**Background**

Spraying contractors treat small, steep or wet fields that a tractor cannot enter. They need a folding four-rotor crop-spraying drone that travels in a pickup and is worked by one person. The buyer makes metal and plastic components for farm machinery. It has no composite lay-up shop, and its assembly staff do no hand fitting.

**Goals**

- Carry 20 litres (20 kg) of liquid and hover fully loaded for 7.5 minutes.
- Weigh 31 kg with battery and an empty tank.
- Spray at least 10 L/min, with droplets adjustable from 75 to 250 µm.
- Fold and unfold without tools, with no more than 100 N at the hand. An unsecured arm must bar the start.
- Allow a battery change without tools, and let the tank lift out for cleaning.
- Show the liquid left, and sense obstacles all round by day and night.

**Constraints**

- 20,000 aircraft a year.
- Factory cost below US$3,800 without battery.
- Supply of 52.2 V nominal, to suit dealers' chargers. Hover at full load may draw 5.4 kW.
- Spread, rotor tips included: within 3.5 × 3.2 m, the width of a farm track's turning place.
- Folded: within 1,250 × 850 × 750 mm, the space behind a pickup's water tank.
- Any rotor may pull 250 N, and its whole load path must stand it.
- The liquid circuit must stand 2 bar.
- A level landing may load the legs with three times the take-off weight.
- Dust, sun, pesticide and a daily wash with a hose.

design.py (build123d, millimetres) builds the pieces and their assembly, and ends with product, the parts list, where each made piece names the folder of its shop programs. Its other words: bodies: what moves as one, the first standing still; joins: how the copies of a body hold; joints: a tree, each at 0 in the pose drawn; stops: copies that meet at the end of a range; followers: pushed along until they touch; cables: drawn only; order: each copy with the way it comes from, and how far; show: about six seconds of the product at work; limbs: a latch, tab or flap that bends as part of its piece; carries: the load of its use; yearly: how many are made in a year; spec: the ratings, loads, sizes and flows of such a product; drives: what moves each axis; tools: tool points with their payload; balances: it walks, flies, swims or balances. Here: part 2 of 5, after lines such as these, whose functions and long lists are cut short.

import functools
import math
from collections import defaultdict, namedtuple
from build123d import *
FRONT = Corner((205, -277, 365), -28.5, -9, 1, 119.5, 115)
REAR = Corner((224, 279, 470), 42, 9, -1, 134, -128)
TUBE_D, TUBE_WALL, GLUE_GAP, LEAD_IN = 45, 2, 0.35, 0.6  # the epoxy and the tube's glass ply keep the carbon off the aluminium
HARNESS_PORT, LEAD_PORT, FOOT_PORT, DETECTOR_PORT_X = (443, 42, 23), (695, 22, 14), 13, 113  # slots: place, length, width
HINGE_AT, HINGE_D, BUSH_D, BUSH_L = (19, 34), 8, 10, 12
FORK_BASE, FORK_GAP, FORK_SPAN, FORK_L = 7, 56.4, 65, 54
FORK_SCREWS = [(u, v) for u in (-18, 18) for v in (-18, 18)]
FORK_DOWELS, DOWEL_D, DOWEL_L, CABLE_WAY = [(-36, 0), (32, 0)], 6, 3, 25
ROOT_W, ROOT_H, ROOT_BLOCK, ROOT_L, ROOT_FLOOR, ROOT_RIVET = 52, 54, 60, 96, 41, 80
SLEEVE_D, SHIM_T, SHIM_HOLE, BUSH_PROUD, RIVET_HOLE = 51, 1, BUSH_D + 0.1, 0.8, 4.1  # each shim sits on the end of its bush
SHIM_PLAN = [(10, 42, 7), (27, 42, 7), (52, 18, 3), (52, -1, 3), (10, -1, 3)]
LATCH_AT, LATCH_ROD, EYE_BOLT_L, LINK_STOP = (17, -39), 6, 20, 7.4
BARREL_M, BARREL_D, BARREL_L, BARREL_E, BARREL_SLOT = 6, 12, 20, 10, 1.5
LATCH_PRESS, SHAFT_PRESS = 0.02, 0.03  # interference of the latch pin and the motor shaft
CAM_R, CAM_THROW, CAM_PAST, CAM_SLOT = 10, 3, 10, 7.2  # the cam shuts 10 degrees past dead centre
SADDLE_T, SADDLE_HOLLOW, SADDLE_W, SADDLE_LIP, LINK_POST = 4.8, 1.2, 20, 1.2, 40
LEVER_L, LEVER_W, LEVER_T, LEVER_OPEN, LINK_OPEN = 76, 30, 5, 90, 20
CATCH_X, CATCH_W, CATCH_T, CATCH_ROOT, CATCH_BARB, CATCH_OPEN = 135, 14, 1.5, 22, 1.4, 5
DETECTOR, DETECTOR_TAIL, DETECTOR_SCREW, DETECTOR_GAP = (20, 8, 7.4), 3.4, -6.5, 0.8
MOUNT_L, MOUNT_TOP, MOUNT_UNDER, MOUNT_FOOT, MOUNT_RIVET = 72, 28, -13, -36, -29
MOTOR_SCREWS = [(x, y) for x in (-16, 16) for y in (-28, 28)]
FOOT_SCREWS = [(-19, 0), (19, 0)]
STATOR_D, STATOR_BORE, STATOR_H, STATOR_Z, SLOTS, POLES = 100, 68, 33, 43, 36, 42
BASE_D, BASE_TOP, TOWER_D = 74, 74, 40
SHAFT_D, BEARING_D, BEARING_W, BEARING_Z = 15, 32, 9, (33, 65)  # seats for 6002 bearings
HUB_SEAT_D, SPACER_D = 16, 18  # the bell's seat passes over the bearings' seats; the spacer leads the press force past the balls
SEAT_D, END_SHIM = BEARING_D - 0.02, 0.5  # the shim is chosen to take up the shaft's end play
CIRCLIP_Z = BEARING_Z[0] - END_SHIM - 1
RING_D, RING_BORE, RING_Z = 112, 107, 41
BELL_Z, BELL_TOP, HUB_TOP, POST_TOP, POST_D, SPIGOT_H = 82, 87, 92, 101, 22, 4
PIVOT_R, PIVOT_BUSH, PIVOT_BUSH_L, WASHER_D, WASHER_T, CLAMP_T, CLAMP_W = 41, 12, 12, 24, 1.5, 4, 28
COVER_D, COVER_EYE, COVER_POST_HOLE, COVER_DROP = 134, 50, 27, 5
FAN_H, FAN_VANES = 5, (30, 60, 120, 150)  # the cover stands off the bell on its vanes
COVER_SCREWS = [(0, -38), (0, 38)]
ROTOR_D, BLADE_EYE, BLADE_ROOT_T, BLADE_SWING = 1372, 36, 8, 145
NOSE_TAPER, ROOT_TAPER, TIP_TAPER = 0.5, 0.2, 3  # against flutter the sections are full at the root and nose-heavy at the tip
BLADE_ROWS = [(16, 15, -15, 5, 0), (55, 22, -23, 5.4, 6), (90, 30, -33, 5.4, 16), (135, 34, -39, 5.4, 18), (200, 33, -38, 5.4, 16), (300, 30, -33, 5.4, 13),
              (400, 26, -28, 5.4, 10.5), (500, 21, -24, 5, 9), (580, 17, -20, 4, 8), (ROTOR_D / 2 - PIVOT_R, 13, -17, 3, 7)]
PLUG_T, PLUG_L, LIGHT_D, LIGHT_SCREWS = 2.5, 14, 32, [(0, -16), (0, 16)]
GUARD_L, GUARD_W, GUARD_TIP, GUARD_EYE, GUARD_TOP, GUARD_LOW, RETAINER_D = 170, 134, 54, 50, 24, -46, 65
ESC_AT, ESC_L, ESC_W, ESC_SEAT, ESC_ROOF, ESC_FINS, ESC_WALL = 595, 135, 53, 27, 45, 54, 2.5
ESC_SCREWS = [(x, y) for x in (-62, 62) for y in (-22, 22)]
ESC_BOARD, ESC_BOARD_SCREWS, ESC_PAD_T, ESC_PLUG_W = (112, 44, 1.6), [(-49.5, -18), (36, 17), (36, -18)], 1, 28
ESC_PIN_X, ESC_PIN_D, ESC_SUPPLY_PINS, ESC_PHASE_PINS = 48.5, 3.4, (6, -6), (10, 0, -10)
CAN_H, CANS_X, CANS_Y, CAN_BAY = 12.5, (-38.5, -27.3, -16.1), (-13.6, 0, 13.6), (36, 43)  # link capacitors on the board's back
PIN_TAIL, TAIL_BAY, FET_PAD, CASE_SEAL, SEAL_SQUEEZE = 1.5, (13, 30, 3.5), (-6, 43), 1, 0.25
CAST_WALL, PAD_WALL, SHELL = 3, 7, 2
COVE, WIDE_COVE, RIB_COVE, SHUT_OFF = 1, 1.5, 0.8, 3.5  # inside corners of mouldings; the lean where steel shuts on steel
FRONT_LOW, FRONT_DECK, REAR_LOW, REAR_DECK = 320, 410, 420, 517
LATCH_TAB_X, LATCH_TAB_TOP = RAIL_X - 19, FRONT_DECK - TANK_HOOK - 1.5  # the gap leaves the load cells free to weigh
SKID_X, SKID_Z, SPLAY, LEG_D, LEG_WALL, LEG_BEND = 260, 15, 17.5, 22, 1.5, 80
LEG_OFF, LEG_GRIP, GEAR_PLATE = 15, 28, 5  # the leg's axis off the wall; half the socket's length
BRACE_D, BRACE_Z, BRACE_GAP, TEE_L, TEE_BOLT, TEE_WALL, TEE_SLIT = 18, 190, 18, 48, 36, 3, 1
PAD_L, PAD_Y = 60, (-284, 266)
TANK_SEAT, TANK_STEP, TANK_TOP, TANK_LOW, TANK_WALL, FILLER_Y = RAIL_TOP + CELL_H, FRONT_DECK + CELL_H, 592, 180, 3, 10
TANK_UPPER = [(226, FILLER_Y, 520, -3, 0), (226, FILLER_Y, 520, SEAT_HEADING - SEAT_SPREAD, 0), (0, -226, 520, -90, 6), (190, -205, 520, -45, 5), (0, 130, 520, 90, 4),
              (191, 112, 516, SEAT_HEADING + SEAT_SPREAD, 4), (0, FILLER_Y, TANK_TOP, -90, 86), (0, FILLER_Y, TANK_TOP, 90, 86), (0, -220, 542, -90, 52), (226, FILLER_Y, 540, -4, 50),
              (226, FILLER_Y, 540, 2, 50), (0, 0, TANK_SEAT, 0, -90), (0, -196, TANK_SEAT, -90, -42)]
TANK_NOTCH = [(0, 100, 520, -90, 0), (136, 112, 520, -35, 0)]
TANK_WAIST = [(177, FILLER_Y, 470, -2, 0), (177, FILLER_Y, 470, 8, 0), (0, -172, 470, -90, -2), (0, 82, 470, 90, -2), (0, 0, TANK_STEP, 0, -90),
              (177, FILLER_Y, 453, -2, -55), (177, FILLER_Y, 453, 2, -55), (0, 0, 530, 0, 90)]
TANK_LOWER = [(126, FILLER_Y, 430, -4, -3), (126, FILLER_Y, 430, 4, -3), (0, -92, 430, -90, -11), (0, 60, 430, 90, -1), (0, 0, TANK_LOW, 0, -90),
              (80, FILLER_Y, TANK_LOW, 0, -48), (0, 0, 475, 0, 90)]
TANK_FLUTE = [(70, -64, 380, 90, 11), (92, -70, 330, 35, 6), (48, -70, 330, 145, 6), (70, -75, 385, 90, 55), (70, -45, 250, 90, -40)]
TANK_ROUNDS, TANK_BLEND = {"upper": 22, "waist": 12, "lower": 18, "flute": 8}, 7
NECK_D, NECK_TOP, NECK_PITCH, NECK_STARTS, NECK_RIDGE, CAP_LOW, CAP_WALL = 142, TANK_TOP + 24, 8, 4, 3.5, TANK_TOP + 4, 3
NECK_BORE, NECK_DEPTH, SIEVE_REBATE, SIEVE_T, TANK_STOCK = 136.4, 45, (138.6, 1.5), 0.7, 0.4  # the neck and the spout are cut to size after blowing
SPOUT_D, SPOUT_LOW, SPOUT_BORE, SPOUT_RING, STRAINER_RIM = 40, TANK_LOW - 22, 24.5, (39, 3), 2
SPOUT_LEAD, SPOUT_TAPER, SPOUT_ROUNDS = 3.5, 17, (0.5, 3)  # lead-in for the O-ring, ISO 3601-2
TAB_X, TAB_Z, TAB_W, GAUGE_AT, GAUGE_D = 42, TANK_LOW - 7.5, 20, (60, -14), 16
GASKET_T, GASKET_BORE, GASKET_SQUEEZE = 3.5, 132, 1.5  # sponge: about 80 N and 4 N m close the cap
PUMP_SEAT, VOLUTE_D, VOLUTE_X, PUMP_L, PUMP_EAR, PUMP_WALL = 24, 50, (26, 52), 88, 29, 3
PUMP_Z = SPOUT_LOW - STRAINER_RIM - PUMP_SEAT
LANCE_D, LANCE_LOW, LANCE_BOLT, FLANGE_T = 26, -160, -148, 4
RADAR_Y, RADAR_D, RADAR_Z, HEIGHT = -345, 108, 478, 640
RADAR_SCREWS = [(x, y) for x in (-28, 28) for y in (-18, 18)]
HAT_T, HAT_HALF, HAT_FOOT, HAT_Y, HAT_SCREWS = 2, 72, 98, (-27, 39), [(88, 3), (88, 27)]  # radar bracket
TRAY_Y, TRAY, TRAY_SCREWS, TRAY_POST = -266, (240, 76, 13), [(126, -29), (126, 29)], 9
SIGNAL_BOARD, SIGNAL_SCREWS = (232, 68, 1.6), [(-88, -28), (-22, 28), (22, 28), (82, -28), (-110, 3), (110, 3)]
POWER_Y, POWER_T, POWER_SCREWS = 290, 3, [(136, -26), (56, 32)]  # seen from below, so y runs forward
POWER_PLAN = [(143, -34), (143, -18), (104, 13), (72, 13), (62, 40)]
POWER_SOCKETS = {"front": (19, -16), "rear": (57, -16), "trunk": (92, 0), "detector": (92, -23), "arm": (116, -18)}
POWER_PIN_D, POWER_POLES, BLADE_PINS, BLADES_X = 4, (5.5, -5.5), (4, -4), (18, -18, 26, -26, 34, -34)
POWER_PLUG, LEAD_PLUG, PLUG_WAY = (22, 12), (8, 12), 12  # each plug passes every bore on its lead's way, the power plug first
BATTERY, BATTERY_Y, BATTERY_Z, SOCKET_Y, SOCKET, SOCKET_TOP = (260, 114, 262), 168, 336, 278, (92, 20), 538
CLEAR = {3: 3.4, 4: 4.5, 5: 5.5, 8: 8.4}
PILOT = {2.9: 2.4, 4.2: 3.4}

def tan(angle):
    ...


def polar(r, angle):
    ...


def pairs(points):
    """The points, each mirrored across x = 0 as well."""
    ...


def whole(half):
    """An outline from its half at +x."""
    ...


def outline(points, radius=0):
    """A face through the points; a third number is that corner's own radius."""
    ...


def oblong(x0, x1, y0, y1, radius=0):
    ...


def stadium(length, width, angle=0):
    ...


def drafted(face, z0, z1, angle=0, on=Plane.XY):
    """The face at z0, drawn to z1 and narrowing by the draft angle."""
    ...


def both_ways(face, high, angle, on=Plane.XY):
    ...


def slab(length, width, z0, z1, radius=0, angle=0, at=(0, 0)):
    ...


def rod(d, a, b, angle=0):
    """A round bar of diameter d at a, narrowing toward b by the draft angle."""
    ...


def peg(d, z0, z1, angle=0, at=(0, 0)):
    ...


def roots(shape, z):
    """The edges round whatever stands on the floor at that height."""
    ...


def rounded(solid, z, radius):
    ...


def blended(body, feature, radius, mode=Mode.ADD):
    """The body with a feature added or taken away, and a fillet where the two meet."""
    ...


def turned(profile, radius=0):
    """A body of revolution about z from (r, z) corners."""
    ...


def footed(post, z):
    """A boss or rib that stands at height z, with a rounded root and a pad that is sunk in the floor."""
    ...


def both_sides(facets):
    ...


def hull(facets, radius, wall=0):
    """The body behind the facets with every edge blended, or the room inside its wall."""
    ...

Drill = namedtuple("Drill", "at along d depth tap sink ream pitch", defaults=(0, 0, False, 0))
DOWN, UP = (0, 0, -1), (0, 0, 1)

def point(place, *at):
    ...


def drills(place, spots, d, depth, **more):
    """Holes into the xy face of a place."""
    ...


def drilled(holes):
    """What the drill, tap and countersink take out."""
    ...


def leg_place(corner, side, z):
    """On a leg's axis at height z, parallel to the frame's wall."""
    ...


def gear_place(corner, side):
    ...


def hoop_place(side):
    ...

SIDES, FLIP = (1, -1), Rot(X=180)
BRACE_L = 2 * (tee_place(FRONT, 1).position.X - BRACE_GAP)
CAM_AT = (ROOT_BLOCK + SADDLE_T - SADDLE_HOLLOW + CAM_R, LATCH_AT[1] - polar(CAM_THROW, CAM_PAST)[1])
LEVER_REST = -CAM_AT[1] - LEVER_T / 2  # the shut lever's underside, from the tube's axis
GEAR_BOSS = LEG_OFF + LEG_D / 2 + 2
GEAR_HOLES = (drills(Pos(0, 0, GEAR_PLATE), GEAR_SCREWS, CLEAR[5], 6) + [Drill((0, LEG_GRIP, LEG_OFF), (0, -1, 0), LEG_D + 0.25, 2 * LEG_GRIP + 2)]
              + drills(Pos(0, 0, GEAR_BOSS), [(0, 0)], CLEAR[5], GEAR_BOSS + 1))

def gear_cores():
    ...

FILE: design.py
def gear_bracket_casting():
    with BuildPart() as bracket:
        add(drafted(outline(whole([(15, 0, 0), (14, GEAR_BOSS, 9)])), -LEG_GRIP, LEG_GRIP, on=Plane.XZ))
        add(slab(60, 2 * LEG_GRIP, 0, GEAR_BOSS, angle=1.5), mode=Mode.INTERSECT)
        add(slab(54, 34, 0, GEAR_PLATE, 6, 3))
        add(gear_cores(), mode=Mode.SUBTRACT)
    return bracket.part


def make_gear_bracket():
    with BuildPart() as bracket:
        add(gear_bracket_casting())
        add(drilled(GEAR_HOLES), mode=Mode.SUBTRACT)
    return bracket.part


def hoop_corners():
    """The hoop's centre line in its own yz plane: front top, front foot, rear foot, rear top."""
    own = hoop_place(1).inverse()
    tops = [point(own * gear_place(corner, 1), 0, LEG_GRIP, LEG_OFF) for corner in (FRONT, REAR)]
    feet = [(own * leg_place(corner, 1, SKID_Z)).position for corner in (FRONT, REAR)]
    return [Vector(0, p.Y, p.Z) for p in (tops[0], *feet, tops[1])]


def hoop_holes():
    own, line = hoop_place(1).inverse(), hoop_corners()
    holes = []
    for corner, leg in ((FRONT, line[0] - line[1]), (REAR, line[3] - line[2])):
        across = leg.cross(Vector(1, 0, 0)).normalized()
        holes += [Drill((own * leg_place(corner, 1, z)).position - across * LEG_D / 2, across, d, LEG_D + 1) for z, d in ((corner.pad[2], 5.8), (BRACE_Z, 4.8))]
    return holes


def make_landing_hoop():
    with BuildPart() as hoop:
        with BuildLine() as path:
            FilletPolyline(*hoop_corners(), radius=LEG_BEND)
        with BuildSketch(Plane(path.line @ 0, x_dir=(1, 0, 0), z_dir=path.line % 0)):
            Circle(LEG_D / 2)
            Circle(LEG_D / 2 - LEG_WALL, mode=Mode.SUBTRACT)
        sweep()
        add(drilled(hoop_holes()), mode=Mode.SUBTRACT)
    return hoop.part


BRACE_HOLES = drills(Pos(0, 0, BRACE_D / 2), pairs([(BRACE_L / 2 + BRACE_GAP - TEE_BOLT, 0)]), CLEAR[4], BRACE_D + 1)
TEE_FACE = LEG_D / 2 + TEE_WALL + 0.5
TEE_LEG = Vector(*polar(1, 90 - SPLAY))


def make_gear_brace():
    with BuildPart() as brace:
        with BuildSketch(Plane.YZ):
            Circle(BRACE_D / 2)
            Circle(BRACE_D / 2 - LEG_WALL, mode=Mode.SUBTRACT)
        extrude(amount=BRACE_L / 2, both=True)
        add(drilled(BRACE_HOLES), mode=Mode.SUBTRACT)
    return brace.part


def tee_cores():
    return [rod(LEG_D + 0.05, TEE_LEG * -30, TEE_LEG * 30), rod(BRACE_D + 0.05, (0, 0, 0), (TEE_L + 8, 0, 0))]


def make_brace_clamp_a():
    """One of two shells that the cross bolts draw round leg and brace."""
    with BuildPart() as leg:
        add(rod(LEG_D + 2 * TEE_WALL, TEE_LEG * -23, TEE_LEG * 23))
        add(Rot(Z=90 - SPLAY) * slab(44, 40, 0, TEE_FACE, angle=1.5), mode=Mode.INTERSECT)
    with BuildPart() as shell:
        add(rod(BRACE_D + 2 * TEE_WALL, (0, 0, 0), (TEE_L + 1, 0, 0)))
        add(slab(2 * TEE_L, 40, 0, TEE_FACE, angle=1.5), mode=Mode.INTERSECT)
        add([leg.part] + [peg(10, 0, TEE_FACE, 2, (x, 0)) for x in (0, TEE_BOLT)])
        add(tee_cores() + [peg(CLEAR[4], 0, TEE_FACE, -0.6, (x, 0)) for x in (0, TEE_BOLT)], mode=Mode.SUBTRACT)
        split(bisect_by=Plane.XY.offset(TEE_SLIT / 2))
    return shell.part


def make_brace_clamp_b():
    with BuildPart() as shell:
        add(make_brace_clamp_a())
        mirror(about=Plane.XY, mode=Mode.REPLACE)
    return shell.part


def ring(outer, inner, high):
    with BuildPart() as part:
        with BuildSketch():
            Circle(outer / 2)
            Circle(inner / 2, mode=Mode.SUBTRACT)
        extrude(amount=high)
    return part.part


def make_foot_pad():
    return ring(2 * SKID_Z, LEG_D, PAD_L)


# ================================================================ fold and latch
PIN_SPOT, LATCH_SPOT = HINGE_AT[::-1], LATCH_AT[::-1]  # on the fork, z runs along the arm
FORK_HOLES = (drills(Pos(0, 0, FORK_BASE), FORK_SCREWS, CLEAR[5], 8, sink=11.2)
              + [Drill((x, end * span / 2, z), (0, -end, 0), d - 1, 2, sink=d + 1) for (x, z), span, d in ((PIN_SPOT, FORK_SPAN, HINGE_D), (LATCH_SPOT, 19, LATCH_ROD)) for end in SIDES])
SPOT_FACE, LUG_GAP, LUG_SPAN = 14, 7.6, 20


def fork_casting():
    half, inner = FORK_SPAN / 2 + 0.9, FORK_GAP / 2 - 1.3
    mouth = [(FORK_GAP / 2 + SHIM_T, FORK_L), (inner + (FORK_L - 4) * tan(1), FORK_L - 4)]  # leads the root and its shims in
    with BuildPart() as cheek:
        add(drafted(outline([(-28, 0, 0), (44, 0, 0), (43.3, 26, 10), (24, FORK_L, 6), (-6, FORK_L, 6), (-27.7, 12, 0)]), -half, 0, on=Plane.XZ))
        add(drafted(outline([(inner, 0), (half, 0), (half - FORK_L * tan(1), FORK_L), *mouth]), -30, 50, on=Plane.YZ), mode=Mode.INTERSECT)
        for x in (-4, 8, 20):  # ribs
            add(slab(4.5, 12, 0, FORK_L - 6, angle=1, at=(x, half + 2)) & drafted(outline([(inner + 2, 0), (half + 4.5, 0), (half - 1.5, FORK_L - 6), (inner + 2, FORK_L - 6)]), -30, 50, on=Plane.YZ))
    with BuildPart() as lug:
        x, z = LATCH_SPOT
        add(drafted(outline([(x - 8, 1, 0), (x + 9.5, 1, 0), (x + 8.5, z + 7, 0), (x - 7, z + 7, 6.5)]), -20, 0, on=Plane.XZ))
        add(drafted(oblong(x - 20, x + 20, LUG_GAP / 2, LUG_SPAN / 2), 0, 30, 1.5), mode=Mode.INTERSECT)
    with BuildPart() as fork:
        add(drafted(outline([(38, -half + 1, 1), (38, half - 1, 1), (-27, half - 1, 1), (-50, 12, 4), (-50, -12, 4), (-27, -half + 1, 1)]), 0, FORK_BASE, 2))
        for side in (cheek.part, lug.part):
            add([side, side.mirror(Plane.XZ)])
        across, along = polar(1, LINK_OPEN)
        top = z + (LINK_STOP * across - LATCH_ROD / 2) / along  # the open latch's bolt lies on this bridge
        add(drafted(oblong(x - 10.8, x - LINK_STOP + top * tan(1), -8, 8), 0, top, 1))
        add(drafted(oblong(x + LINK_STOP - 0.3, x + 11.1, -7, 7), 0, LINK_POST, 1))  # keeps the loose link from falling into the fold
        add([peg(DOWEL_D, 0, -DOWEL_L, 2, spot) for spot in FORK_DOWELS])
        add(peg(CABLE_WAY + 4, FORK_BASE, 0, 2), mode=Mode.SUBTRACT)
    return fork.part


def make_hinge_fork():
    with BuildPart() as fork:
        add(fork_casting())
        add([drafted(oblong(-29, 50, *sorted((end * 13, end * FORK_GAP / 2))), FORK_BASE, FORK_L + 1) for end in SIDES], mode=Mode.SUBTRACT)
        add([Plane.XZ.location * peg(d, -40, 40, at=spot) for d, spot in ((HINGE_D, PIN_SPOT), (LATCH_ROD - LATCH_PRESS, LATCH_SPOT))], mode=Mode.SUBTRACT)
        add([Plane.XZ.location * peg(SPOT_FACE, end * FORK_SPAN / 2, end * 45, at=PIN_SPOT) for end in SIDES], mode=Mode.SUBTRACT)
        add(drilled(FORK_HOLES), mode=Mode.SUBTRACT)
    return fork.part


ROOT_HOLES = [Drill((*HINGE_AT, ROOT_H / 2), DOWN, BUSH_D, ROOT_H + 2, sink=BUSH_D + 1, ream=True), Drill((*HINGE_AT, -ROOT_H / 2), UP, BUSH_D - 1, 3, sink=BUSH_D + 1)]
ROOT_HOLES += [Drill((ROOT_RIVET, 0, end * SLEEVE_D / 2), (0, 0, -end), RIVET_HOLE, 6) for end in SIDES]
LUG_TIP, LUG_HALF, LUG_FACED, SADDLE_GROOVE = -50, 10, -27, SADDLE_W + 0.2


def tube_seat(floor, mouth):
    """A bore along x for the bonded tube, with its lead-in."""
    r, lead = (TUBE_D + GLUE_GAP) / 2, math.copysign(LEAD_IN, mouth - floor)
    return Plane.YZ.location * turned([(0, floor), (r, floor), (r, mouth - lead), (r + 2 * LEAD_IN, mouth + lead), (0, mouth + lead)])


def root_cores():
    """The slide that forms the socket, and the one that forms the latch's slot."""
    bore = [(0, 0), (13, 0), (13.5, 11), (20, 11), (20.8, ROOT_FLOOR + 0.5), (21.4, ROOT_FLOOR + 0.5), (22.4, ROOT_L + 4), (0, ROOT_L + 4)]
    floor = LATCH_AT[1] + LATCH_ROD / 2
    slot = [drafted(oblong(36, end, -3.9, 3.9), -LUG_TIP + 5, depth, 2, Plane.XZ) for end, depth in ((70, -floor), (ROOT_BLOCK - 2.5, ROOT_W / 2 + 0.2))]
    return [Plane.YZ.location * turned(bore), slot[0] + slot[1]]


def arm_root_casting():
    high, (px, py) = ROOT_H / 2, HINGE_AT
    with BuildPart() as root:
        add(both_ways(oblong(FORK_BASE - 1.2, ROOT_BLOCK, -ROOT_W / 2, ROOT_W / 2, 3), high, 1.5))
        add([drafted(oblong(10.5, ROOT_BLOCK - 4, -ROOT_W / 2 + 3.6, ROOT_W / 2 - 3.6, 2), end * high, end * 17, 3) for end in SIDES], mode=Mode.SUBTRACT)
        add(both_ways(oblong(31, 35.5, -24, 24), high, 1.5))
        add(rod(SLEEVE_D, (9, 0, 0), (ROOT_L, 0, 0)))
        add([peg(17.5, 0, end * high, 1.5, HINGE_AT) for end in SIDES])
        add(both_ways(outline([(8, 22.6), (48, 22.6), (48, 25), (px + 4.5, py + 7), (px - 8, py + 1), (8, 25)]), high, 1.5))  # gusset to the hinge's boss
        for x, y, width in ((px - 1.5, 23.5, 4), (px + 13, 26.5, 5)):  # coring, 3.5 clear of the bushes
            add([Pos(x, y) * drafted(stadium(9.5, width), end * high, 0, 1.2) for end in SIDES], mode=Mode.SUBTRACT)
        add(both_ways(outline([(43.5, -24, 0), (54, LUG_TIP, 1.5), (ROOT_BLOCK + SADDLE_LIP, LUG_TIP, 0), (ROOT_BLOCK + SADDLE_LIP, -24, 0)]), LUG_HALF, 1.5))
        add(root_cores() + [peg(9, end * high, 0, 2, HINGE_AT) for end in SIDES], mode=Mode.SUBTRACT)
    return root.part


def make_arm_root():
    with BuildPart() as root:
        add(arm_root_casting())
        split(bisect_by=Plane.YZ.offset(FORK_BASE))  # the stop face
        add(tube_seat(ROOT_FLOOR, ROOT_L), mode=Mode.SUBTRACT)
        add(drafted(oblong(ROOT_BLOCK, 70, LUG_FACED - SADDLE_GROOVE, LUG_FACED), -20, 20), mode=Mode.SUBTRACT)  # the cam plate's groove
        add(drilled(ROOT_HOLES), mode=Mode.SUBTRACT)
    return root.part


def make_hinge_shim():
    with BuildPart() as shim:
        extrude(outline(SHIM_PLAN), SHIM_T)
        with Locations(HINGE_AT):
            Hole(SHIM_HOLE / 2)
    return shim.part


SADDLE_Y = (LUG_FACED - SADDLE_W - 0.1, LUG_FACED - 0.1)
CAM_PLATE_PLAN = whole([(3.9, LATCH_AT[1] + 3.5, 2), (3.9, SADDLE_Y[0], 1), (LUG_HALF - 0.2, SADDLE_Y[0], 1), (LUG_HALF - 0.2, SADDLE_Y[1], 1)])


def make_cam_plate():
    with BuildPart() as seat:
        extrude(outline(CAM_PLATE_PLAN), SADDLE_T)
        with BuildSketch(Plane.YZ):
            with Locations((CAM_AT[1], CAM_AT[0] - ROOT_BLOCK)):
                Circle(CAM_R)
        extrude(amount=LUG_HALF, both=True, mode=Mode.SUBTRACT)
    return seat.part


BARREL_SPOT = polar(CAM_THROW, CAM_PAST)
LEVER_HOLES = [Drill((BARREL_SPOT[0], -BARREL_L / 2, BARREL_SPOT[1]), (0, 1, 0), BARREL_D + 0.1, BARREL_L + 2, sink=BARREL_D + 1, ream=True)]


def lever_cores():
    x, z = BARREL_SPOT
    return [rod(BARREL_D - 1.6, (x, 0, z), (x, end * 22, z), -2) for end in SIDES]


def lever_slot():
    """Room for the link's stud, which lies against the deeper step when the lever is open."""
    half, edge = CAM_SLOT / 2 + 1, BARREL_SPOT[0] + LATCH_ROD / 2 + 2 * CAM_R * tan(SHUT_OFF)
    return [drafted(oblong(-20, end, -half, half, 2), CAM_R + 1, floor, SHUT_OFF) for end, floor in ((CAM_R + 2, -4.8), (edge, -CAM_R - 1))]


def latch_lever_casting():
    """x along the paddle, y along the barrel, origin in the middle of the cam."""
    neck, tip = BARREL_L / 2 - 0.5, LEVER_W / 2
    with BuildPart() as lever:
        add(rod(2 * CAM_R, (0, -BARREL_L / 2, 0), (0, BARREL_L / 2, 0)))
        add(both_ways(oblong(-20, 20, -BARREL_L / 2, BARREL_L / 2), CAM_R + 1, 1.5), mode=Mode.INTERSECT)
        add(both_ways(outline([(4, -neck, 0), (26, -neck, 20), (50, -tip, 20), (LEVER_L, -tip, 5), (LEVER_L, tip, 5), (50, tip, 20), (26, neck, 20), (4, neck, 0)]), LEVER_T / 2, 4))
        for end in SIDES:
            add(both_ways(oblong(0, 60, *sorted((end * 4.6, end * (neck - 0.3)))), 9, 1.5) & drafted(outline([(4, -8.4), (56, -2), (56, 2), (4, 8.4)]), -tip, tip, on=Plane.XZ))  # ribs
            add(Pos(LEVER_L - 7, 0) * drafted(stadium(20, 5, 90), end * LEVER_T / 2, 0, 6), mode=Mode.SUBTRACT)
        add(lever_slot() + lever_cores(), mode=Mode.SUBTRACT)
    return lever.part


def make_latch_lever():
    with BuildPart() as lever:
        add(latch_lever_casting())
        add(drilled(LEVER_HOLES), mode=Mode.SUBTRACT)
    return lever.part


DETECTOR_SEAT = LEVER_REST - DETECTOR_GAP - DETECTOR[2]
CATCH_HOLES = [Drill((DETECTOR_SCREW, DETECTOR_SEAT, 0), (0, -1, 0), PILOT[2.9], 9)]
CATCH_LEG = LEVER_W / 2 + 0.3


def latch_catch_moulding():
    """A collar on the tube, with a rest for the shut lever, the detector's seat and a hook that snaps over the lever's edge. z is along the tube."""
    hook, tip, back, post = LEVER_REST + LEVER_T + 0.2, LEVER_W / 2 - CATCH_BARB, CATCH_LEG + CATCH_T, DETECTOR[0] / 2 + 0.2
    rest = whole([(post + 2.6, 19), (post + 2.6, LEVER_REST), (post, LEVER_REST), (post, DETECTOR_SEAT)])
    leg = [(post, 18), (back, 16), (back, hook + 6), (back + 3, hook + 13), (CATCH_LEG + 2.6, hook + 13), (tip, hook + 0.6), (tip, hook), (CATCH_LEG, hook),
           (CATCH_LEG, CATCH_ROOT, 0.8), (post, CATCH_ROOT)]
    with BuildPart() as catch:
        add([both_ways(outline(profile), CATCH_W / 2, 0.5) for profile in (rest, leg)])
        for end in (CATCH_W / 2, -CATCH_W / 2):
            add(peg(TUBE_D + 5.4, 0, end, 1))
            add(peg(TUBE_D + GLUE_GAP, 0, end, -0.6), mode=Mode.SUBTRACT)
            for x, length, width, floor in ((0, 20, 2.6, 3), (3.4, 12.6, 2.2, 0)):  # cored round the screw's web
                add(Pos(x, DETECTOR_SEAT - 3.2) * drafted(stadium(length, width), end, math.copysign(floor, end), 1), mode=Mode.SUBTRACT)
    return catch.part


def make_latch_catch():
    with BuildPart() as catch:
        add(latch_catch_moulding())
        add(drilled(CATCH_HOLES), mode=Mode.SUBTRACT)
    return catch.part


# ================================================================ motor and rotor
MOUNT_HOLES = (drills(Pos(0, 0, MOUNT_TOP), MOTOR_SCREWS, CLEAR[5], MOUNT_TOP - MOUNT_UNDER + 1)
               + drills(Pos(0, 0, MOUNT_FOOT) * FLIP, FOOT_SCREWS, 4, 17, tap=15) + [Drill((0, 0, -SLEEVE_D / 2), UP, FOOT_PORT, 6)]
               + [Drill((MOUNT_RIVET, end * SLEEVE_D / 2, 0), (0, -end, 0), RIVET_HOLE, 6) for end in SIDES])


def mount_cores():
    r, end = TUBE_D / 2, MOUNT_L / 2
    slide = Plane.YZ.location * turned([(0, 0), (r - 1, 0), (r - 0.3, end), (r + 6, end), (r + 6, end + 6), (0, end + 6)])
    return [slide, slide.mirror(Plane.YZ)]


def motor_mount_casting():
    with BuildPart() as mount:
        add(rod(SLEEVE_D, (-MOUNT_L / 2, 0, 0), (MOUNT_L / 2, 0, 0)))
        add([peg(11, 0, end, 1.5, spot) for spot in MOTOR_SCREWS for end in (MOUNT_TOP, MOUNT_UNDER)])
        add([slab(5, 56, 0, MOUNT_TOP, angle=1.5, at=(x, 0)) for x in (-16, 16)])
        add(both_ways(oblong(-15, 15, -33.8, 33.8, 1), 1.5, 2))
        add([peg(8.5, -21, MOUNT_FOOT, 2, spot) for spot in FOOT_SCREWS])
        add(mount_cores() + [slab(21, 30, MOUNT_TOP, 10, 4, 3)], mode=Mode.SUBTRACT)
        add([peg(5, end, 0, 1, spot) for spot in MOTOR_SCREWS for end in (MOUNT_TOP, MOUNT_UNDER)], mode=Mode.SUBTRACT)
    return mount.part


def make_motor_mount():
    with BuildPart() as mount:
        add(motor_mount_casting())
        add(tube_seat(MOUNT_L, -MOUNT_L / 2), mode=Mode.SUBTRACT)
        add(drilled(MOUNT_HOLES), mode=Mode.SUBTRACT)
    return mount.part


BASE_HOLES = drills(Pos(0, 0, MOUNT_TOP) * FLIP, MOTOR_SCREWS, 5, 12, tap=10.5)
BASE_STOCK, BASE_FLOOR, BASE_WAIST = 0.5, 32, 54
LOWER_SEAT, UPPER_SEAT, CARRIER_D = BEARING_Z[0] + BEARING_W, BEARING_Z[1], STATOR_BORE - 0.05


def motor_base_casting():
    low, top, foot, seat = MOUNT_TOP - BASE_STOCK, BASE_TOP + BASE_STOCK, BASE_D / 2, BEARING_D / 2 - BASE_STOCK
    with BuildPart() as base:
        add(turned([(seat, low), (foot + 0.8, low), (foot + 0.4, STATOR_Z + 0.5), (35.1, STATOR_Z + 0.5), (34.4, top), (31.9, top), (31, BASE_FLOOR, 1.5),
                    (TOWER_D / 2, BASE_FLOOR, 1.5), (19, top), (seat, top), (seat - 0.4, UPPER_SEAT + 0.5), (14, UPPER_SEAT + 0.5), (13.6, BASE_WAIST),
                    (14, LOWER_SEAT - 0.5), (seat - 0.5, LOWER_SEAT - 0.5)]))
        add([peg(9, BASE_FLOOR - 1, STATOR_Z, 2, spot) for spot in MOTOR_SCREWS])
        with PolarLocations(25.5, 6):
            add(slab(14, 3.4, BASE_FLOOR - 1, 60, angle=1.2))
        with PolarLocations(25.5, 6, 30):  # cooling air
            add(peg(7, BASE_FLOOR + 1, low, 4), mode=Mode.SUBTRACT)
    return base.part


def make_motor_base():
    foot, seat, carrier = BASE_D / 2, SEAT_D / 2, CARRIER_D / 2
    with BuildPart() as base:
        add(motor_base_casting())
        add(turned([(seat + 0.5, MOUNT_TOP), (foot, MOUNT_TOP), (foot, STATOR_Z), (carrier, STATOR_Z), (carrier, BASE_TOP - 0.5), (carrier - 0.5, BASE_TOP),
                    (seat + 0.5, BASE_TOP), (seat, BASE_TOP - 0.5), (seat, UPPER_SEAT), (10, UPPER_SEAT), (10, LOWER_SEAT), (seat, LOWER_SEAT), (seat, MOUNT_TOP + 0.5)]), mode=Mode.INTERSECT)
        add(drilled(BASE_HOLES), mode=Mode.SUBTRACT)
    return base.part


POSTS = [(PIVOT_R, 0), (-PIVOT_R, 0)]
BELL_HOLES = drills(Pos(0, 0, POST_TOP), POSTS, 8, 24, tap=22) + drills(Pos(0, 0, BELL_TOP), COVER_SCREWS, 3, 8, tap=6.5)
BELL_HOLES += [Drill((0, 0, HUB_TOP), DOWN, HUB_SEAT_D - 1, 3, sink=HUB_SEAT_D + 1)]
SPIGOT_D, BELL_NOSE_D = RING_BORE - 0.06, 20.5


def motor_bell_casting():
    with BuildPart() as bell:
        add(peg(RING_D, BELL_Z, BELL_TOP, 3))
        with BuildSketch(mode=Mode.PRIVATE) as windows:
            Circle(48)
            Circle(20, mode=Mode.SUBTRACT)
            for angle, width in ((0, POST_D + 4), (45, 5), (90, 9), (135, 5)):
                Rectangle(RING_D, width, rotation=angle, mode=Mode.SUBTRACT)
            fillet(windows.vertices(), 1.5)
        add([drafted(face, BELL_TOP, BELL_Z, 4) for face in windows.faces()], mode=Mode.SUBTRACT)
        add(turned([(50, BELL_Z), (50.3, BELL_Z - SPIGOT_H), (53.8, BELL_Z - SPIGOT_H), (54, BELL_Z)]))
        add([peg(26, BELL_TOP, HUB_TOP, 3), peg(BELL_NOSE_D, BASE_TOP, BELL_Z, -12)])
        add([peg(POST_D, BELL_TOP, POST_TOP, 3, spot) for spot in POSTS])
        add([peg(HUB_SEAT_D - 0.8, HUB_TOP, BASE_TOP, 2)] + [peg(6.3, POST_TOP, BELL_Z, 2.5, spot) for spot in POSTS], mode=Mode.SUBTRACT)
    return bell.part


def make_motor_bell():
    with BuildPart() as bell:
        add(motor_bell_casting())
        add(Pos(0, 0, BELL_Z - SPIGOT_H) * ring(RING_D, SPIGOT_D, SPIGOT_H), mode=Mode.SUBTRACT)
        add([peg(HUB_SEAT_D - SHAFT_PRESS, BASE_TOP, HUB_TOP), *drilled(BELL_HOLES)], mode=Mode.SUBTRACT)
    return bell.part


SHAFT_END, SHAFT_STEP, SHAFT_HEAD, GROOVE_D, GROOVE_W = 29, BASE_TOP + 0.5, (19, 2.5), 14.3, 1.1  # groove for a DIN 471 circlip, 15 x 1


def make_motor_shaft():
    r, seat, head, top = SHAFT_D / 2, HUB_SEAT_D / 2, SHAFT_HEAD[0] / 2, HUB_TOP + SHAFT_HEAD[1]
    with BuildPart() as shaft:
        add(turned([(0, SHAFT_END), (r - 0.5, SHAFT_END), (r, SHAFT_END + 0.5), (r, SHAFT_STEP), (seat - 0.15, SHAFT_STEP), (seat, SHAFT_STEP + 1),
                    (seat, HUB_TOP), (head, HUB_TOP), (head, top), (0, top)]))
        add(Pos(0, 0, CIRCLIP_Z) * ring(SHAFT_D + 1, GROOVE_D, GROOVE_W), mode=Mode.SUBTRACT)
    return shaft.part


def motor_cover_skin(wall=0):
    r, top, low = COVER_D / 2, BELL_TOP + FAN_H + SHELL - wall, BELL_TOP - COVER_DROP
    return turned([(0, low), (r - 1.2 * wall, low), (r - 7.5 - 0.55 * wall, top, 5 - wall), (0, top)])


def cover_openings():
    """The eye, the holes for the blades' posts, and the screws' wells."""
    top, holes = BELL_TOP + FAN_H + SHELL, ((COVER_EYE, [(0, 0)]), (CLEAR[3], COVER_SCREWS))
    return ([peg(d, BELL_TOP, top, -1, spot) for d, spots in holes for spot in spots] + [peg(COVER_POST_HOLE, top - SHELL - 0.1, top, -SHUT_OFF, spot) for spot in POSTS]
            + [peg(7.4, top, BELL_TOP + SHELL, 2, spot) for spot in COVER_SCREWS])


def make_motor_cover():
    """A radial fan: it draws air up through the windings and the bell's windows, and throws it out under its skirt."""
    roof = BELL_TOP + FAN_H
    with BuildPart() as cover:
        add(motor_cover_skin())
        add(motor_cover_skin(SHELL), mode=Mode.SUBTRACT)
        add([peg(COVER_EYE + 3.6, roof + 1, BELL_TOP, 1)] + [peg(10.6, roof + 1, BELL_TOP, 2, spot) for spot in COVER_SCREWS])
        add([Rot(Z=angle) * slab(RING_D - 1, 1.4, roof + 0.5, BELL_TOP, 0.5, 1) for angle in FAN_VANES])
        fillet(roots(cover, roof), RIB_COVE)
        add(cover_openings(), mode=Mode.SUBTRACT)
    return cover.part


def blade_lines(x, lead, trail, thick, pitch):
    """Upper and lower side of a cambered section, from the leading edge back. Both edges keep a land for the mould's parting."""
    chord, land, taper = lead - trail, 0.9, ROOT_TAPER + (TIP_TAPER - ROOT_TAPER) * x / BLADE_ROWS[-1][0]
    sides = [[], []]
    for u in (0, 0.03, 0.1, 0.22, 0.38, 0.58, 0.8, 1):
        y = lead - u * chord
        middle = y * tan(pitch) + min(pitch, 10) * 0.016 * chord * (u * (1 - u) - 0.12)
        half = land / 2 + (thick - land) / 2 * (2.6 * math.sqrt(u) * (1 - u)) ** (NOSE_TAPER if u < 1 / 3 else taper)
        for side, sign in zip(sides, SIDES):
            side.append(Vector(x, y, middle + sign * half))
    return sides


@functools.cache
def make_blade_ccw():
    sections = []
    for row in BLADE_ROWS:
        upper, lower = blade_lines(*row)
        curves = [Edge.make_spline(side, parameters=list(range(len(side)))) for side in (upper, lower[::-1])]
        sections.append(Face(Wire([curves[0], Edge.make_line(upper[-1], lower[-1]), curves[1], Edge.make_line(lower[0], upper[0])])))
    eye, high = BLADE_EYE / 2, BLADE_ROOT_T / 2
    with BuildPart() as blade:
        add(both_ways(outline([(-eye, -eye, eye - 0.5), (16, -eye, 30), (42, -10, 4), (42, 10, 4), (16, eye, 30), (-eye, eye, eye - 0.5)]), high, 3))
        with BuildSketch(mode=Mode.PRIVATE) as coring:
            add(outline([(-15, -15, 14.5), (16, -15, 20), (30, -10.6, 0), (30, 10.6, 0), (16, 15, 20), (-15, 15, 14.5)]))
            Circle(9, mode=Mode.SUBTRACT)
            Rectangle(80, 3, mode=Mode.SUBTRACT)
            Rectangle(3, 80, mode=Mode.SUBTRACT)
        add([drafted(face, end * high, end * 2) for face in coring.faces() for end in SIDES], mode=Mode.SUBTRACT)
        add(drafted(outline([(-20, -high), (16, -high), (43, -0.3), (43, 0.3), (16, high), (-20, high)]), -30, 30, on=Plane.XZ), mode=Mode.INTERSECT)
        loft(sections)
        add(peg(PIVOT_BUSH + 0.2, -high, high), mode=Mode.SUBTRACT)
    return blade.part


def make_blade_cw():
    with BuildPart() as blade:
        add(make_blade_ccw())
        mirror(about=Plane.XZ, mode=Mode.REPLACE)
    return blade.part


CLAMP_PLAN = whole([(12, -CLAMP_W / 2 - 4, 30), (PIVOT_R + 14, -CLAMP_W / 2 + 1, 12), (PIVOT_R + 14, CLAMP_W / 2 - 1, 12), (12, CLAMP_W / 2 + 4, 30)])
CLAMP_HOLES = [(*spot, CLEAR[8]) for spot in POSTS] + [(0, 0, 16)]


def make_blade_clamp():
    with BuildPart() as clamp:
        extrude(outline(CLAMP_PLAN), CLAMP_T)
        for x, y, d in CLAMP_HOLES:
            with Locations((x, y)):
                Hole(d / 2)
    return clamp.part


def guard_hollows():
    """Cradle for the sleeve, pocket for the mount's columns, eye and slit."""
    r = SLEEVE_D / 2
    return [rod(SLEEVE_D, (-80, 0, 0), (80, 0, 0)) + drafted(outline(whole([(r, 0), (r + 1, GUARD_TOP + 1)])), -80, 80, on=Plane.YZ),
            slab(MOUNT_L, 72, GUARD_TOP, -20, 8, 2), peg(GUARD_EYE + 2, -10, GUARD_LOW, 1.5), drafted(oblong(-3.2, 3.2, 0, GUARD_L / 2 + 5), GUARD_TOP, GUARD_LOW, 1)]


def guard_skin():
    with BuildPart() as skin:
        for z, size in ((GUARD_TOP, 1), (-4, 0.97), (-30, 0.87), (GUARD_LOW, 0.7)):
            w, tip, length = (size * v / 2 for v in (GUARD_W, GUARD_TIP, GUARD_L))
            add(Pos(0, 0, z) * outline(whole([(tip, -length, 14 * size), (1.15 * w, 0, 60 * size), (tip, length, 14 * size)])))
        loft()
    return skin.part


def make_motor_guard():
    """A foam lozenge across the arm that cradles the motor mount from below."""
    with BuildPart() as guard:
        add(guard_skin())
        add(guard_hollows(), mode=Mode.SUBTRACT)
    return guard.part


RETAINER_TOP, RETAINER_LOW = MOUNT_FOOT - FLANGE_T, GUARD_LOW - SHELL + 0.5  # its rim sinks into the foam

def retainer_room():
    return peg(GUARD_EYE - 3, RETAINER_LOW, RETAINER_TOP - SHELL, 3)


def make_guard_retainer():
    """A dish on the two foot screws; without it the guard drops off and bares the motor's screws."""
    with BuildPart() as retainer:
        add([peg(RETAINER_D, RETAINER_LOW, RETAINER_LOW + SHELL, 3), peg(GUARD_EYE + 1, RETAINER_LOW, RETAINER_TOP, 3)])
        add(retainer_room(), mode=Mode.SUBTRACT)
        for d, spots in ((LANCE_D + 1, [(0, 0)]), (CLEAR[4], FOOT_SCREWS)):
            add([peg(d, RETAINER_LOW, RETAINER_TOP, at=spot) for spot in spots], mode=Mode.SUBTRACT)
    return retainer.part


def plug_room():
    return rounded(peg(TUBE_D - 2 * TUBE_WALL - 4.2, -PLUG_L, 0, 1), 0, COVE)


def make_tube_plug():
    with BuildPart() as plug:
        add([peg(TUBE_D, 0, PLUG_T, 3), peg(TUBE_D - 2 * TUBE_WALL - 0.05, 0, -PLUG_L, 0.6)])
        fillet(roots(plug, 0), RIB_COVE)
        add(plug_room(), mode=Mode.SUBTRACT)
        add([footed(peg(6.4, 0, -8, 1, spot), 0) for spot in LIGHT_SCREWS])
        add([peg(LEAD_PLUG[0] + 1, -1, PLUG_T)] + [peg(PILOT[2.9], -8, PLUG_T, at=spot) for spot in LIGHT_SCREWS], mode=Mode.SUBTRACT)
    return plug.part


# ================================================================ speed controller
def saddle_cores():
    return [rod(TUBE_D + GLUE_GAP, (0, 0, 0), (end * (ESC_L / 2 + 8), 0, 0), -0.55) for end in SIDES]


def make_controller_bracket():
    """A sleeve on the tube, placed by a rivet, with a tray that closes the controller's case."""
    rim = ESC_SEAT - CASE_SEAL
    with BuildPart() as bracket:
        add(slab(ESC_L + 1, ESC_W + 1, 0, rim, 5, 1))
        add(slab(ESC_L - 3.8, ESC_W - 3.8, rim, 9, 3, 0.6), mode=Mode.SUBTRACT)
        add([slab(9, 8, 7, rim, 2.5, 0.6, (x + math.copysign(0.4, x), y)) for x, y in ESC_SCREWS])
        add([peg(4.8, rim, ESC_SEAT, 1, spot) for spot in ESC_SCREWS])  # these limit the gasket's squeeze
        add(rod(SLEEVE_D, (-ESC_L / 2 - 3, 0, 0), (ESC_L / 2 + 3, 0, 0)))
        add(saddle_cores() + [peg(PILOT[2.9], ESC_SEAT, 1, 0.5, spot) for spot in ESC_SCREWS] + [peg(RIVET_HOLE, -18, -SLEEVE_D / 2 - 1)], mode=Mode.SUBTRACT)
        add([Pos(x, 0) * drafted(stadium(18, 4.5, 90), -SLEEVE_D / 2 - 1, -18, 2) for x in range(20, 57, 9)], mode=Mode.SUBTRACT)  # slots
    return bracket.part


def make_case_gasket():
    with BuildPart() as gasket:
        with BuildSketch():
            RectangleRounded(ESC_L, ESC_W, 5)
            RectangleRounded(ESC_L - 4, ESC_W - 4, 3, mode=Mode.SUBTRACT)
            with Locations(*ESC_SCREWS):
                Circle(4)
                Circle(2.5, mode=Mode.SUBTRACT)
        extrude(amount=CASE_SEAL + SEAL_SQUEEZE)
    return gasket.part


CASE_CEILING = ESC_ROOF - ESC_WALL
CASE_HOLES = drills(Pos(0, 0, ESC_ROOF), ESC_SCREWS, CLEAR[3], 19) + drills(Pos(0, 0, CASE_CEILING - ESC_PAD_T) * FLIP, ESC_BOARD_SCREWS, 3, 9, tap=7.5)
ESC_FACE = CASE_CEILING - ESC_PAD_T - ESC_BOARD[2]
ESC_BACK = CASE_CEILING - ESC_PAD_T
CAN_CEILING, CAN_BAY_AT, TAIL_BAYS = ESC_BACK + CAN_H + ESC_PAD_T, (CANS_X[1], 0), pairs([(ESC_PIN_X + 2, 0)])


def plug_window(length, more=0):
    return slab(length, ESC_PLUG_W + 2 * (CASE_SEAL + more), ESC_SEAT, ESC_FACE + CASE_SEAL + more, angle=2.5)


def case_room():
    """The room for the board, the plugs' windows, and bays over the link capacitors and the plugs' solder joints."""
    length, width, deep = TAIL_BAY
    return [slab(ESC_L - 2 * ESC_WALL, ESC_W - 2 * ESC_WALL, ESC_SEAT, CASE_CEILING, 3, 2), plug_window(ESC_L + 10), slab(*CAN_BAY, ESC_BACK, CAN_CEILING, 3, 2, CAN_BAY_AT),
            *[slab(length, width, ESC_BACK, ESC_BACK + deep, 2, 3, spot) for spot in TAIL_BAYS]]


def controller_case_casting():
    with BuildPart() as case:
        add(slab(ESC_L, ESC_W, ESC_SEAT, ESC_ROOF, 5, 1.5))
        fillet(case.edges().group_by(Axis.Z)[-1], 1.5)
        add(slab(CAN_BAY[0] + 2 * SHELL, CAN_BAY[1] + 2 * SHELL, ESC_BACK, CAN_CEILING + SHELL, 5, 2, CAN_BAY_AT))
        add([slab(TAIL_BAY[0] + 2 * SHELL, TAIL_BAY[1] + 2 * SHELL, ESC_BACK, ESC_BACK + TAIL_BAY[2] + SHELL, 4, 3, spot) for spot in TAIL_BAYS])
        add([slab(2.4, CAN_BAY[1] - 2, CAN_CEILING + 1, CAN_CEILING + 6, 0.9, 2.5, (CANS_X[1] + x, 0)) for x in range(-15, 16, 6)])
        add([slab(62, 2.6, ESC_ROOF - 1, ESC_FINS - 3, 1, 2.5, (22, y)) for y in (-17, -8.5, 0, 8.5, 17)])
        add(case_room(), mode=Mode.SUBTRACT)
        add([peg(7.8, CASE_CEILING + 0.5, ESC_SEAT, 1.5, spot) for spot in ESC_SCREWS])
        for x, y in ESC_BOARD_SCREWS:
            add([peg(7, ESC_ROOF - 1, ESC_FINS, 2.5, (x, -y)), peg(7, CASE_CEILING + 0.5, CASE_CEILING - ESC_PAD_T, 5, (x, -y))])
    return case.part


def make_controller_case():
    with BuildPart() as case:
        add(controller_case_casting())
        add(drilled(CASE_HOLES), mode=Mode.SUBTRACT)
    return case.part


def plate(face, thick, *holes):
    with BuildPart() as part:
        extrude(face, thick)
        for spots, d in holes:
            with Locations(*spots):
                Hole(d / 2)
    return part.part


def board_face(size):
    return oblong(-size[0] / 2, size[0] / 2, -size[1] / 2, size[1] / 2, 2)


def make_controller_board():
    pins = [(-ESC_PIN_X, y) for y in ESC_SUPPLY_PINS] + [(ESC_PIN_X, y) for y in ESC_PHASE_PINS]
    return plate(board_face(ESC_BOARD), ESC_BOARD[2], (ESC_BOARD_SCREWS, 3.2), (pins, ESC_PIN_D))


# ================================================================ boards and their carriers
def make_signal_board():
    return plate(board_face(SIGNAL_BOARD), SIGNAL_BOARD[2], (SIGNAL_SCREWS, 3.2))


def make_power_board():
    pins = [(x, POWER_Y - SOCKET_Y + row) for x in BLADES_X for row in BLADE_PINS]
    pins += [(x, y + pole) for x, y in pairs([POWER_SOCKETS["front"], POWER_SOCKETS["rear"]]) for pole in POWER_POLES]
    return plate(outline(whole(POWER_PLAN), 4), POWER_T, (pairs(POWER_SCREWS), 4.3), (pins, POWER_PIN_D))


def tray_room():
    length, width, high = TRAY
    return rounded(slab(length - 2 * SHELL, width - 2 * SHELL, high, SHELL, 3, 1.5), SHELL, COVE)


def make_signal_tray():
    length, width, high = TRAY
    walls = slab(length + 0.8, width + 0.8, 0, high, 5, 1.5)

    def flange(plan, thick):
        return blended(walls, slab(2 * length, 2 * width, 0, thick), COVE) & drafted(plan, 0, thick + 2 * COVE, 2)

    with BuildPart() as tray:
        add(walls)
        add([flange(Pos(x - math.copysign(4, x), y) * stadium(22, 15), 3) for x, y in pairs(TRAY_SCREWS)])  # ears
        add(flange(board_face((length - 16, width + 11)), SHELL))  # ribbed rim, with a flange and two bosses on each side
        add([slab(1.4, width + 10, 1, high - 3, angle=1, at=(x, 0)) for x in range(-105, 106, 14) if abs(x) > 40])
        add(flange(oblong(-40, 40, -width / 2 - 8.5, width / 2 + 8.5, 4), SHELL + 1))
        bosses = [(x, side * (width / 2 + 3.2)) for x in (-33, 33) for side in SIDES]
        add([peg(7.5, 1, high, 1, spot) for spot in bosses])
        add([tray_room(), *(peg(3.4, high, SHELL, 1, spot) for spot in bosses)], mode=Mode.SUBTRACT)
        add([footed(slab(1.4, width - 3, SHELL, 5, 0.5, 1, (x, 0)), SHELL) for x in (-60, 0, 60)])
        add([footed(peg(6, SHELL, TRAY_POST, 1, spot), SHELL) for spot in SIGNAL_SCREWS])
        add([peg(PILOT[2.9], TRAY_POST, 0, at=spot) for spot in SIGNAL_SCREWS] + [peg(CLEAR[4], 0, 3, at=spot) for spot in pairs(TRAY_SCREWS)], mode=Mode.SUBTRACT)
    return tray.part


HAT_H, HAT_PORT = RADAR_Z - FRONT_DECK, 20


def make_radar_bracket():
    t, side = HAT_T, HAT_HALF
    half = [(side - t, HAT_H - t, t), (side - t, 0, 2 * t), (HAT_FOOT, 0, 0), (HAT_FOOT, t, 0), (side, t, t), (side, HAT_H, 2 * t)]
    with BuildPart() as bracket:
        add(drafted(outline(whole(half)), -HAT_Y[1], -HAT_Y[0], on=Plane.XZ))
        with Locations(*RADAR_SCREWS, *pairs(HAT_SCREWS)):
            Hole(CLEAR[4] / 2)
        Hole(HAT_PORT / 2)
    return bracket.part


# ================================================================ tank and spraying
@functools.cache
def tank_skin(wall=0, neck_top=NECK_TOP):
    ridge, valley, axis = TANK_BLEND - wall, TANK_BLEND - 1 + wall, (0, FILLER_Y)
    upper = hull(both_sides(TANK_UPPER), TANK_ROUNDS["upper"], wall)
    upper = blended(upper, hull(both_sides(TANK_NOTCH), TANK_ROUNDS["upper"], -wall), ridge, Mode.SUBTRACT)
    upper = blended(upper, peg(NECK_D - 2 * wall, TANK_TOP - 30, neck_top + wall, at=axis), 3 + wall)
    lower = hull(both_sides(TANK_LOWER), TANK_ROUNDS["lower"], wall)
    flute = hull(TANK_FLUTE, TANK_ROUNDS["flute"], -wall).split(Plane.XZ.offset(95), Keep.BOTTOM)
    for groove in (flute, flute.mirror(Plane.YZ)):
        lower = blended(lower, groove, ridge, Mode.SUBTRACT)
    r, low = SPOUT_D / 2 - wall, SPOUT_LOW + wall
    lower = blended(lower, Pos(*axis) * turned([(0, low), (r, low, wall / 2), (r, TANK_LOW + 10), (0, TANK_LOW + 10)]), 2 + wall)
    return blended(upper, blended(hull(both_sides(TANK_WAIST), TANK_ROUNDS["waist"], wall), lower, valley), valley)


TANK_HOLES = [Drill((0, FILLER_Y, SPOUT_LOW), UP, SPOUT_BORE, 35), Drill((*GAUGE_AT, TANK_LOW), UP, GAUGE_D, 14)]
TANK_HOLES += [Drill((side * TAB_X, FILLER_Y - TANK_WALL, TAB_Z), (0, 1, 0), CLEAR[4], 2 * TANK_WALL + 1) for side in SIDES]
SPOUT_SEAT, SPOUT_SEAT_TOP = SPOUT_D - 2 * TANK_STOCK, TANK_LOW - 2
SPOUT_TIP = SPOUT_SEAT - 2 * SPOUT_LEAD * tan(SPOUT_TAPER)
RIDGE_START, RIDGE_FOOT, RIDGE_CREST, NECK_LEAD = NECK_TOP - 5 - NECK_PITCH, 4.4, 2.6, NECK_STARTS * NECK_PITCH  # the thread's lowest flank; its widths
RIDGE_FLANK, RIDGE_RUN_IN, RIDGE_RUN_OUT = 10, 69.5, 64


def neck_thread():
    """A right-handed buttress thread with four starts, which run out short of the parting."""
    r = NECK_D / 2
    section = Plane.XZ * outline([(r - 1, -tan(RIDGE_FLANK)), (r + NECK_RIDGE, NECK_RIDGE * tan(RIDGE_FLANK)), (r + NECK_RIDGE, RIDGE_CREST), (r - 1, RIDGE_FOOT)])
    with BuildPart() as ridge:
        sweep(section, Edge.make_helix(NECK_LEAD, NECK_PITCH, r), is_frenet=True)
        split(bisect_by=Plane.YZ.offset(RIDGE_RUN_IN), keep=Keep.BOTTOM)
        split(bisect_by=Plane.XZ.offset(-RIDGE_RUN_OUT))
    return [Pos(0, FILLER_Y, RIDGE_START) * Rot(Z=360 * k / NECK_STARTS) * ridge.part for k in range(NECK_STARTS)]


def pump_tabs():
    """Two solid tabs, pinched from both walls in the parting, carry the pumps."""
    tab = outline(whole([(TAB_W / 2, TAB_Z - 6.5, 5), (TAB_W / 2, TANK_LOW + 1, 0)]))
    return [Pos(side * TAB_X, FILLER_Y) * both_ways(tab, TANK_WALL, 3, Plane.XZ) for side in SIDES]


def latch_tabs():
    """Two more tabs in the parting, one under the hook of each tank latch."""
    x, _, z = TANK_LOWER[0][:3]
    root = [(x - (z - at) * tan(3) - TANK_WALL / 2, at) for at in (LATCH_TAB_TOP, LATCH_TAB_TOP - 50)]
    tab = outline([*root, (LATCH_TAB_X, LATCH_TAB_TOP - 14, 4), (LATCH_TAB_X, LATCH_TAB_TOP)])
    return [Pos(0, FILLER_Y) * Rot(Z=90 - 90 * side) * both_ways(tab, TANK_WALL, 3, Plane.XZ) for side in SIDES]


def spout_stock():
    """Section of what is skimmed off the spout, from its end: the O-ring's seat, and a lead-in with both edges rounded."""
    seat, tip, out, high = SPOUT_SEAT / 2, SPOUT_TIP / 2, SPOUT_D / 2 + 2, SPOUT_SEAT_TOP - SPOUT_LOW
    return [(tip - 1, -1), (out, -1), (out, high), (seat, high), (seat, SPOUT_LEAD, SPOUT_ROUNDS[1]), (tip, 0, SPOUT_ROUNDS[0]), (tip - 1, 0)]


def make_tank():
    """Nothing bears on the blown inside, whose wall varies."""
    with BuildPart() as tank:
        add(tank_skin())
        for feature in (*neck_thread(), *pump_tabs(), *latch_tabs()):
            add(feature)
        add(tank_skin(TANK_WALL), mode=Mode.SUBTRACT)
        with Locations(*pairs([(TAB_X, FILLER_Y, TANK_LOW + TANK_WALL)])):  # the pinch leaves a crease over each tab
            add(drafted(outline([(-3, 0.6), (0, -1.4), (3, 0.6)]), 2 - TAB_W / 2, TAB_W / 2 - 2, on=Plane.YZ), mode=Mode.SUBTRACT)
        with Locations((0, FILLER_Y)):
            add([peg(NECK_BORE, NECK_TOP, NECK_TOP - NECK_DEPTH), peg(SIEVE_REBATE[0], NECK_TOP, NECK_TOP - SIEVE_REBATE[1])], mode=Mode.SUBTRACT)
            add(Pos(0, 0, SPOUT_LOW) * turned(spout_stock()), mode=Mode.SUBTRACT)
        add(drilled(TANK_HOLES), mode=Mode.SUBTRACT)
    return tank.part


CAP_CEILING, CAP_BORE, LUG_W, LUG_T, LUG_AT = NECK_TOP + GASKET_T, NECK_D + 2 * NECK_RIDGE + 0.8, 26, 3.4, 38
LUG_R = NECK_D / 2 + 0.5  # the lugs reach almost to the thread's root
VENT_D, VENT_HOLES, VENT_HOLE_D, VENT_R = 5, 6, 3, 7  # 42 mm2 let 12 L/min of air in


def under_thread(shape):
    """Copies under the thread's four starts, all at one height and leaning with the helix."""
    lean = math.degrees(math.atan(NECK_LEAD / (math.pi * (NECK_D + NECK_RIDGE))))
    return [Pos(0, 0, RIDGE_START + NECK_LEAD * LUG_AT / 360) * Rot(Z=LUG_AT + 360 * k / NECK_STARTS) * shape(tan(lean)) for k in range(NECK_STARTS)]


def cap_room():
    return peg(CAP_BORE, CAP_CEILING, CAP_LOW, -1)


def on_flank(side):
    """A side view, drawn outward along the thread's lower flank."""
    return Pos(NECK_D / 2, 0) * Rot(Y=-RIDGE_FLANK) * drafted(side, -10, 15, on=Plane.YZ)


def cap_lug(slope):
    half = LUG_W / 2
    side = outline([(-half, -half * slope), (half, half * slope), (half - 0.2, half * slope - LUG_T), (4 - half, (4 - half) * slope - LUG_T), (0.1 - half, -half * slope - 1.5)])
    return on_flank(side) & turned([(LUG_R, 2), (LUG_R + 0.2, -6), (CAP_BORE / 2 + 2, -6), (CAP_BORE / 2 + 2, 2)])


def cap_window(slope):
    """The cavity's blade reaches a lug through the roof, outside the gasket's sealing land."""
    half, high = LUG_W / 2 + 0.3, 20
    lean = (high + 2) * tan(SHUT_OFF)
    side = outline([(-half, -half * slope), (half, half * slope), (half + lean, high), (-half - lean, high)])
    return on_flank(side) & turned([(LUG_R, -2), (CAP_BORE / 2 + 0.4, -2), (CAP_BORE / 2 + 0.7, high), (LUG_R - lean, high)])


def make_tank_cap():
    r, top = CAP_BORE / 2 + CAP_WALL, CAP_CEILING + CAP_WALL
    with BuildPart() as cap:
        add(turned([(0, CAP_LOW), (r + 0.5, CAP_LOW), (r, top, 1.5), (0, top)]))
        with PolarLocations(r + 0.5, 24):  # grip
            add(slab(4, 2.4, CAP_LOW, top - 4, angle=1))
        add([cap_room(), peg(VENT_D, CAP_CEILING, top)], mode=Mode.SUBTRACT)
        add(under_thread(cap_lug))
        add(under_thread(cap_window), mode=Mode.SUBTRACT)
        with PolarLocations(VENT_R, VENT_HOLES):
            add(peg(VENT_HOLE_D, CAP_CEILING, top), mode=Mode.SUBTRACT)
        add(Pos(0, 0, CAP_CEILING - 2.8) * ring(GASKET_BORE + 0.8, GASKET_BORE - 3, 4))  # holds the gasket
    return cap.part


SOCKET_RIM, SOCKET_R, GLAND_R, GLAND_H = SPOUT_SEAT_TOP - PUMP_Z, SPOUT_SEAT / 2 + 0.1, SPOUT_SEAT / 2 + 0.8 * SPOUT_RING[1], 4.4
PUMP_BOLTS, HANGER_T = pairs([(TAB_X, TAB_Z - PUMP_Z)]), 3.5


def pump_hangers(z0, z1, draft=1):
    """The plates that are bolted to the tank's tabs; each stands on a volute."""
    x, y = PUMP_BOLTS[0]
    hanger = drafted(outline([(x - 12, 22, 0), (x + 6.5, 22, 0), (x + 6.5, y + 6.5, 5), (x - 8, y + 6.5, 5)]), z0, z1, draft)
    return [hanger, hanger.mirror(Plane.YZ)]


def pump_cores():
    """The slides of the two volutes and of the inlet. In the housing's own frame y is up and z aft."""
    (x0, x1), r = VOLUTE_X, VOLUTE_D / 2 - PUMP_WALL
    gland = SOCKET_RIM - GLAND_H
    inlet = Plane.ZX.location * turned([(0, -10), (10.5, -10, WIDE_COVE), (11, PUMP_SEAT), (SOCKET_R, PUMP_SEAT, WIDE_COVE), (SOCKET_R + 0.2, gland), (GLAND_R, gland, RIB_COVE),
                                        (GLAND_R + 0.05, SOCKET_RIM - 0.8), (GLAND_R + 0.4, SOCKET_RIM), (GLAND_R + 0.5, SOCKET_RIM + 5), (0, SOCKET_RIM + 5)])
    volute = Plane.YZ.location * turned([(0, 5), (7, 5), (7.4, x0 + PUMP_WALL), (r - 0.3, x0 + PUMP_WALL, WIDE_COVE), (r + 0.05, x1 + 4), (0, x1 + 4)]) - inlet
    return [volute, volute.mirror(Plane.YZ), inlet]
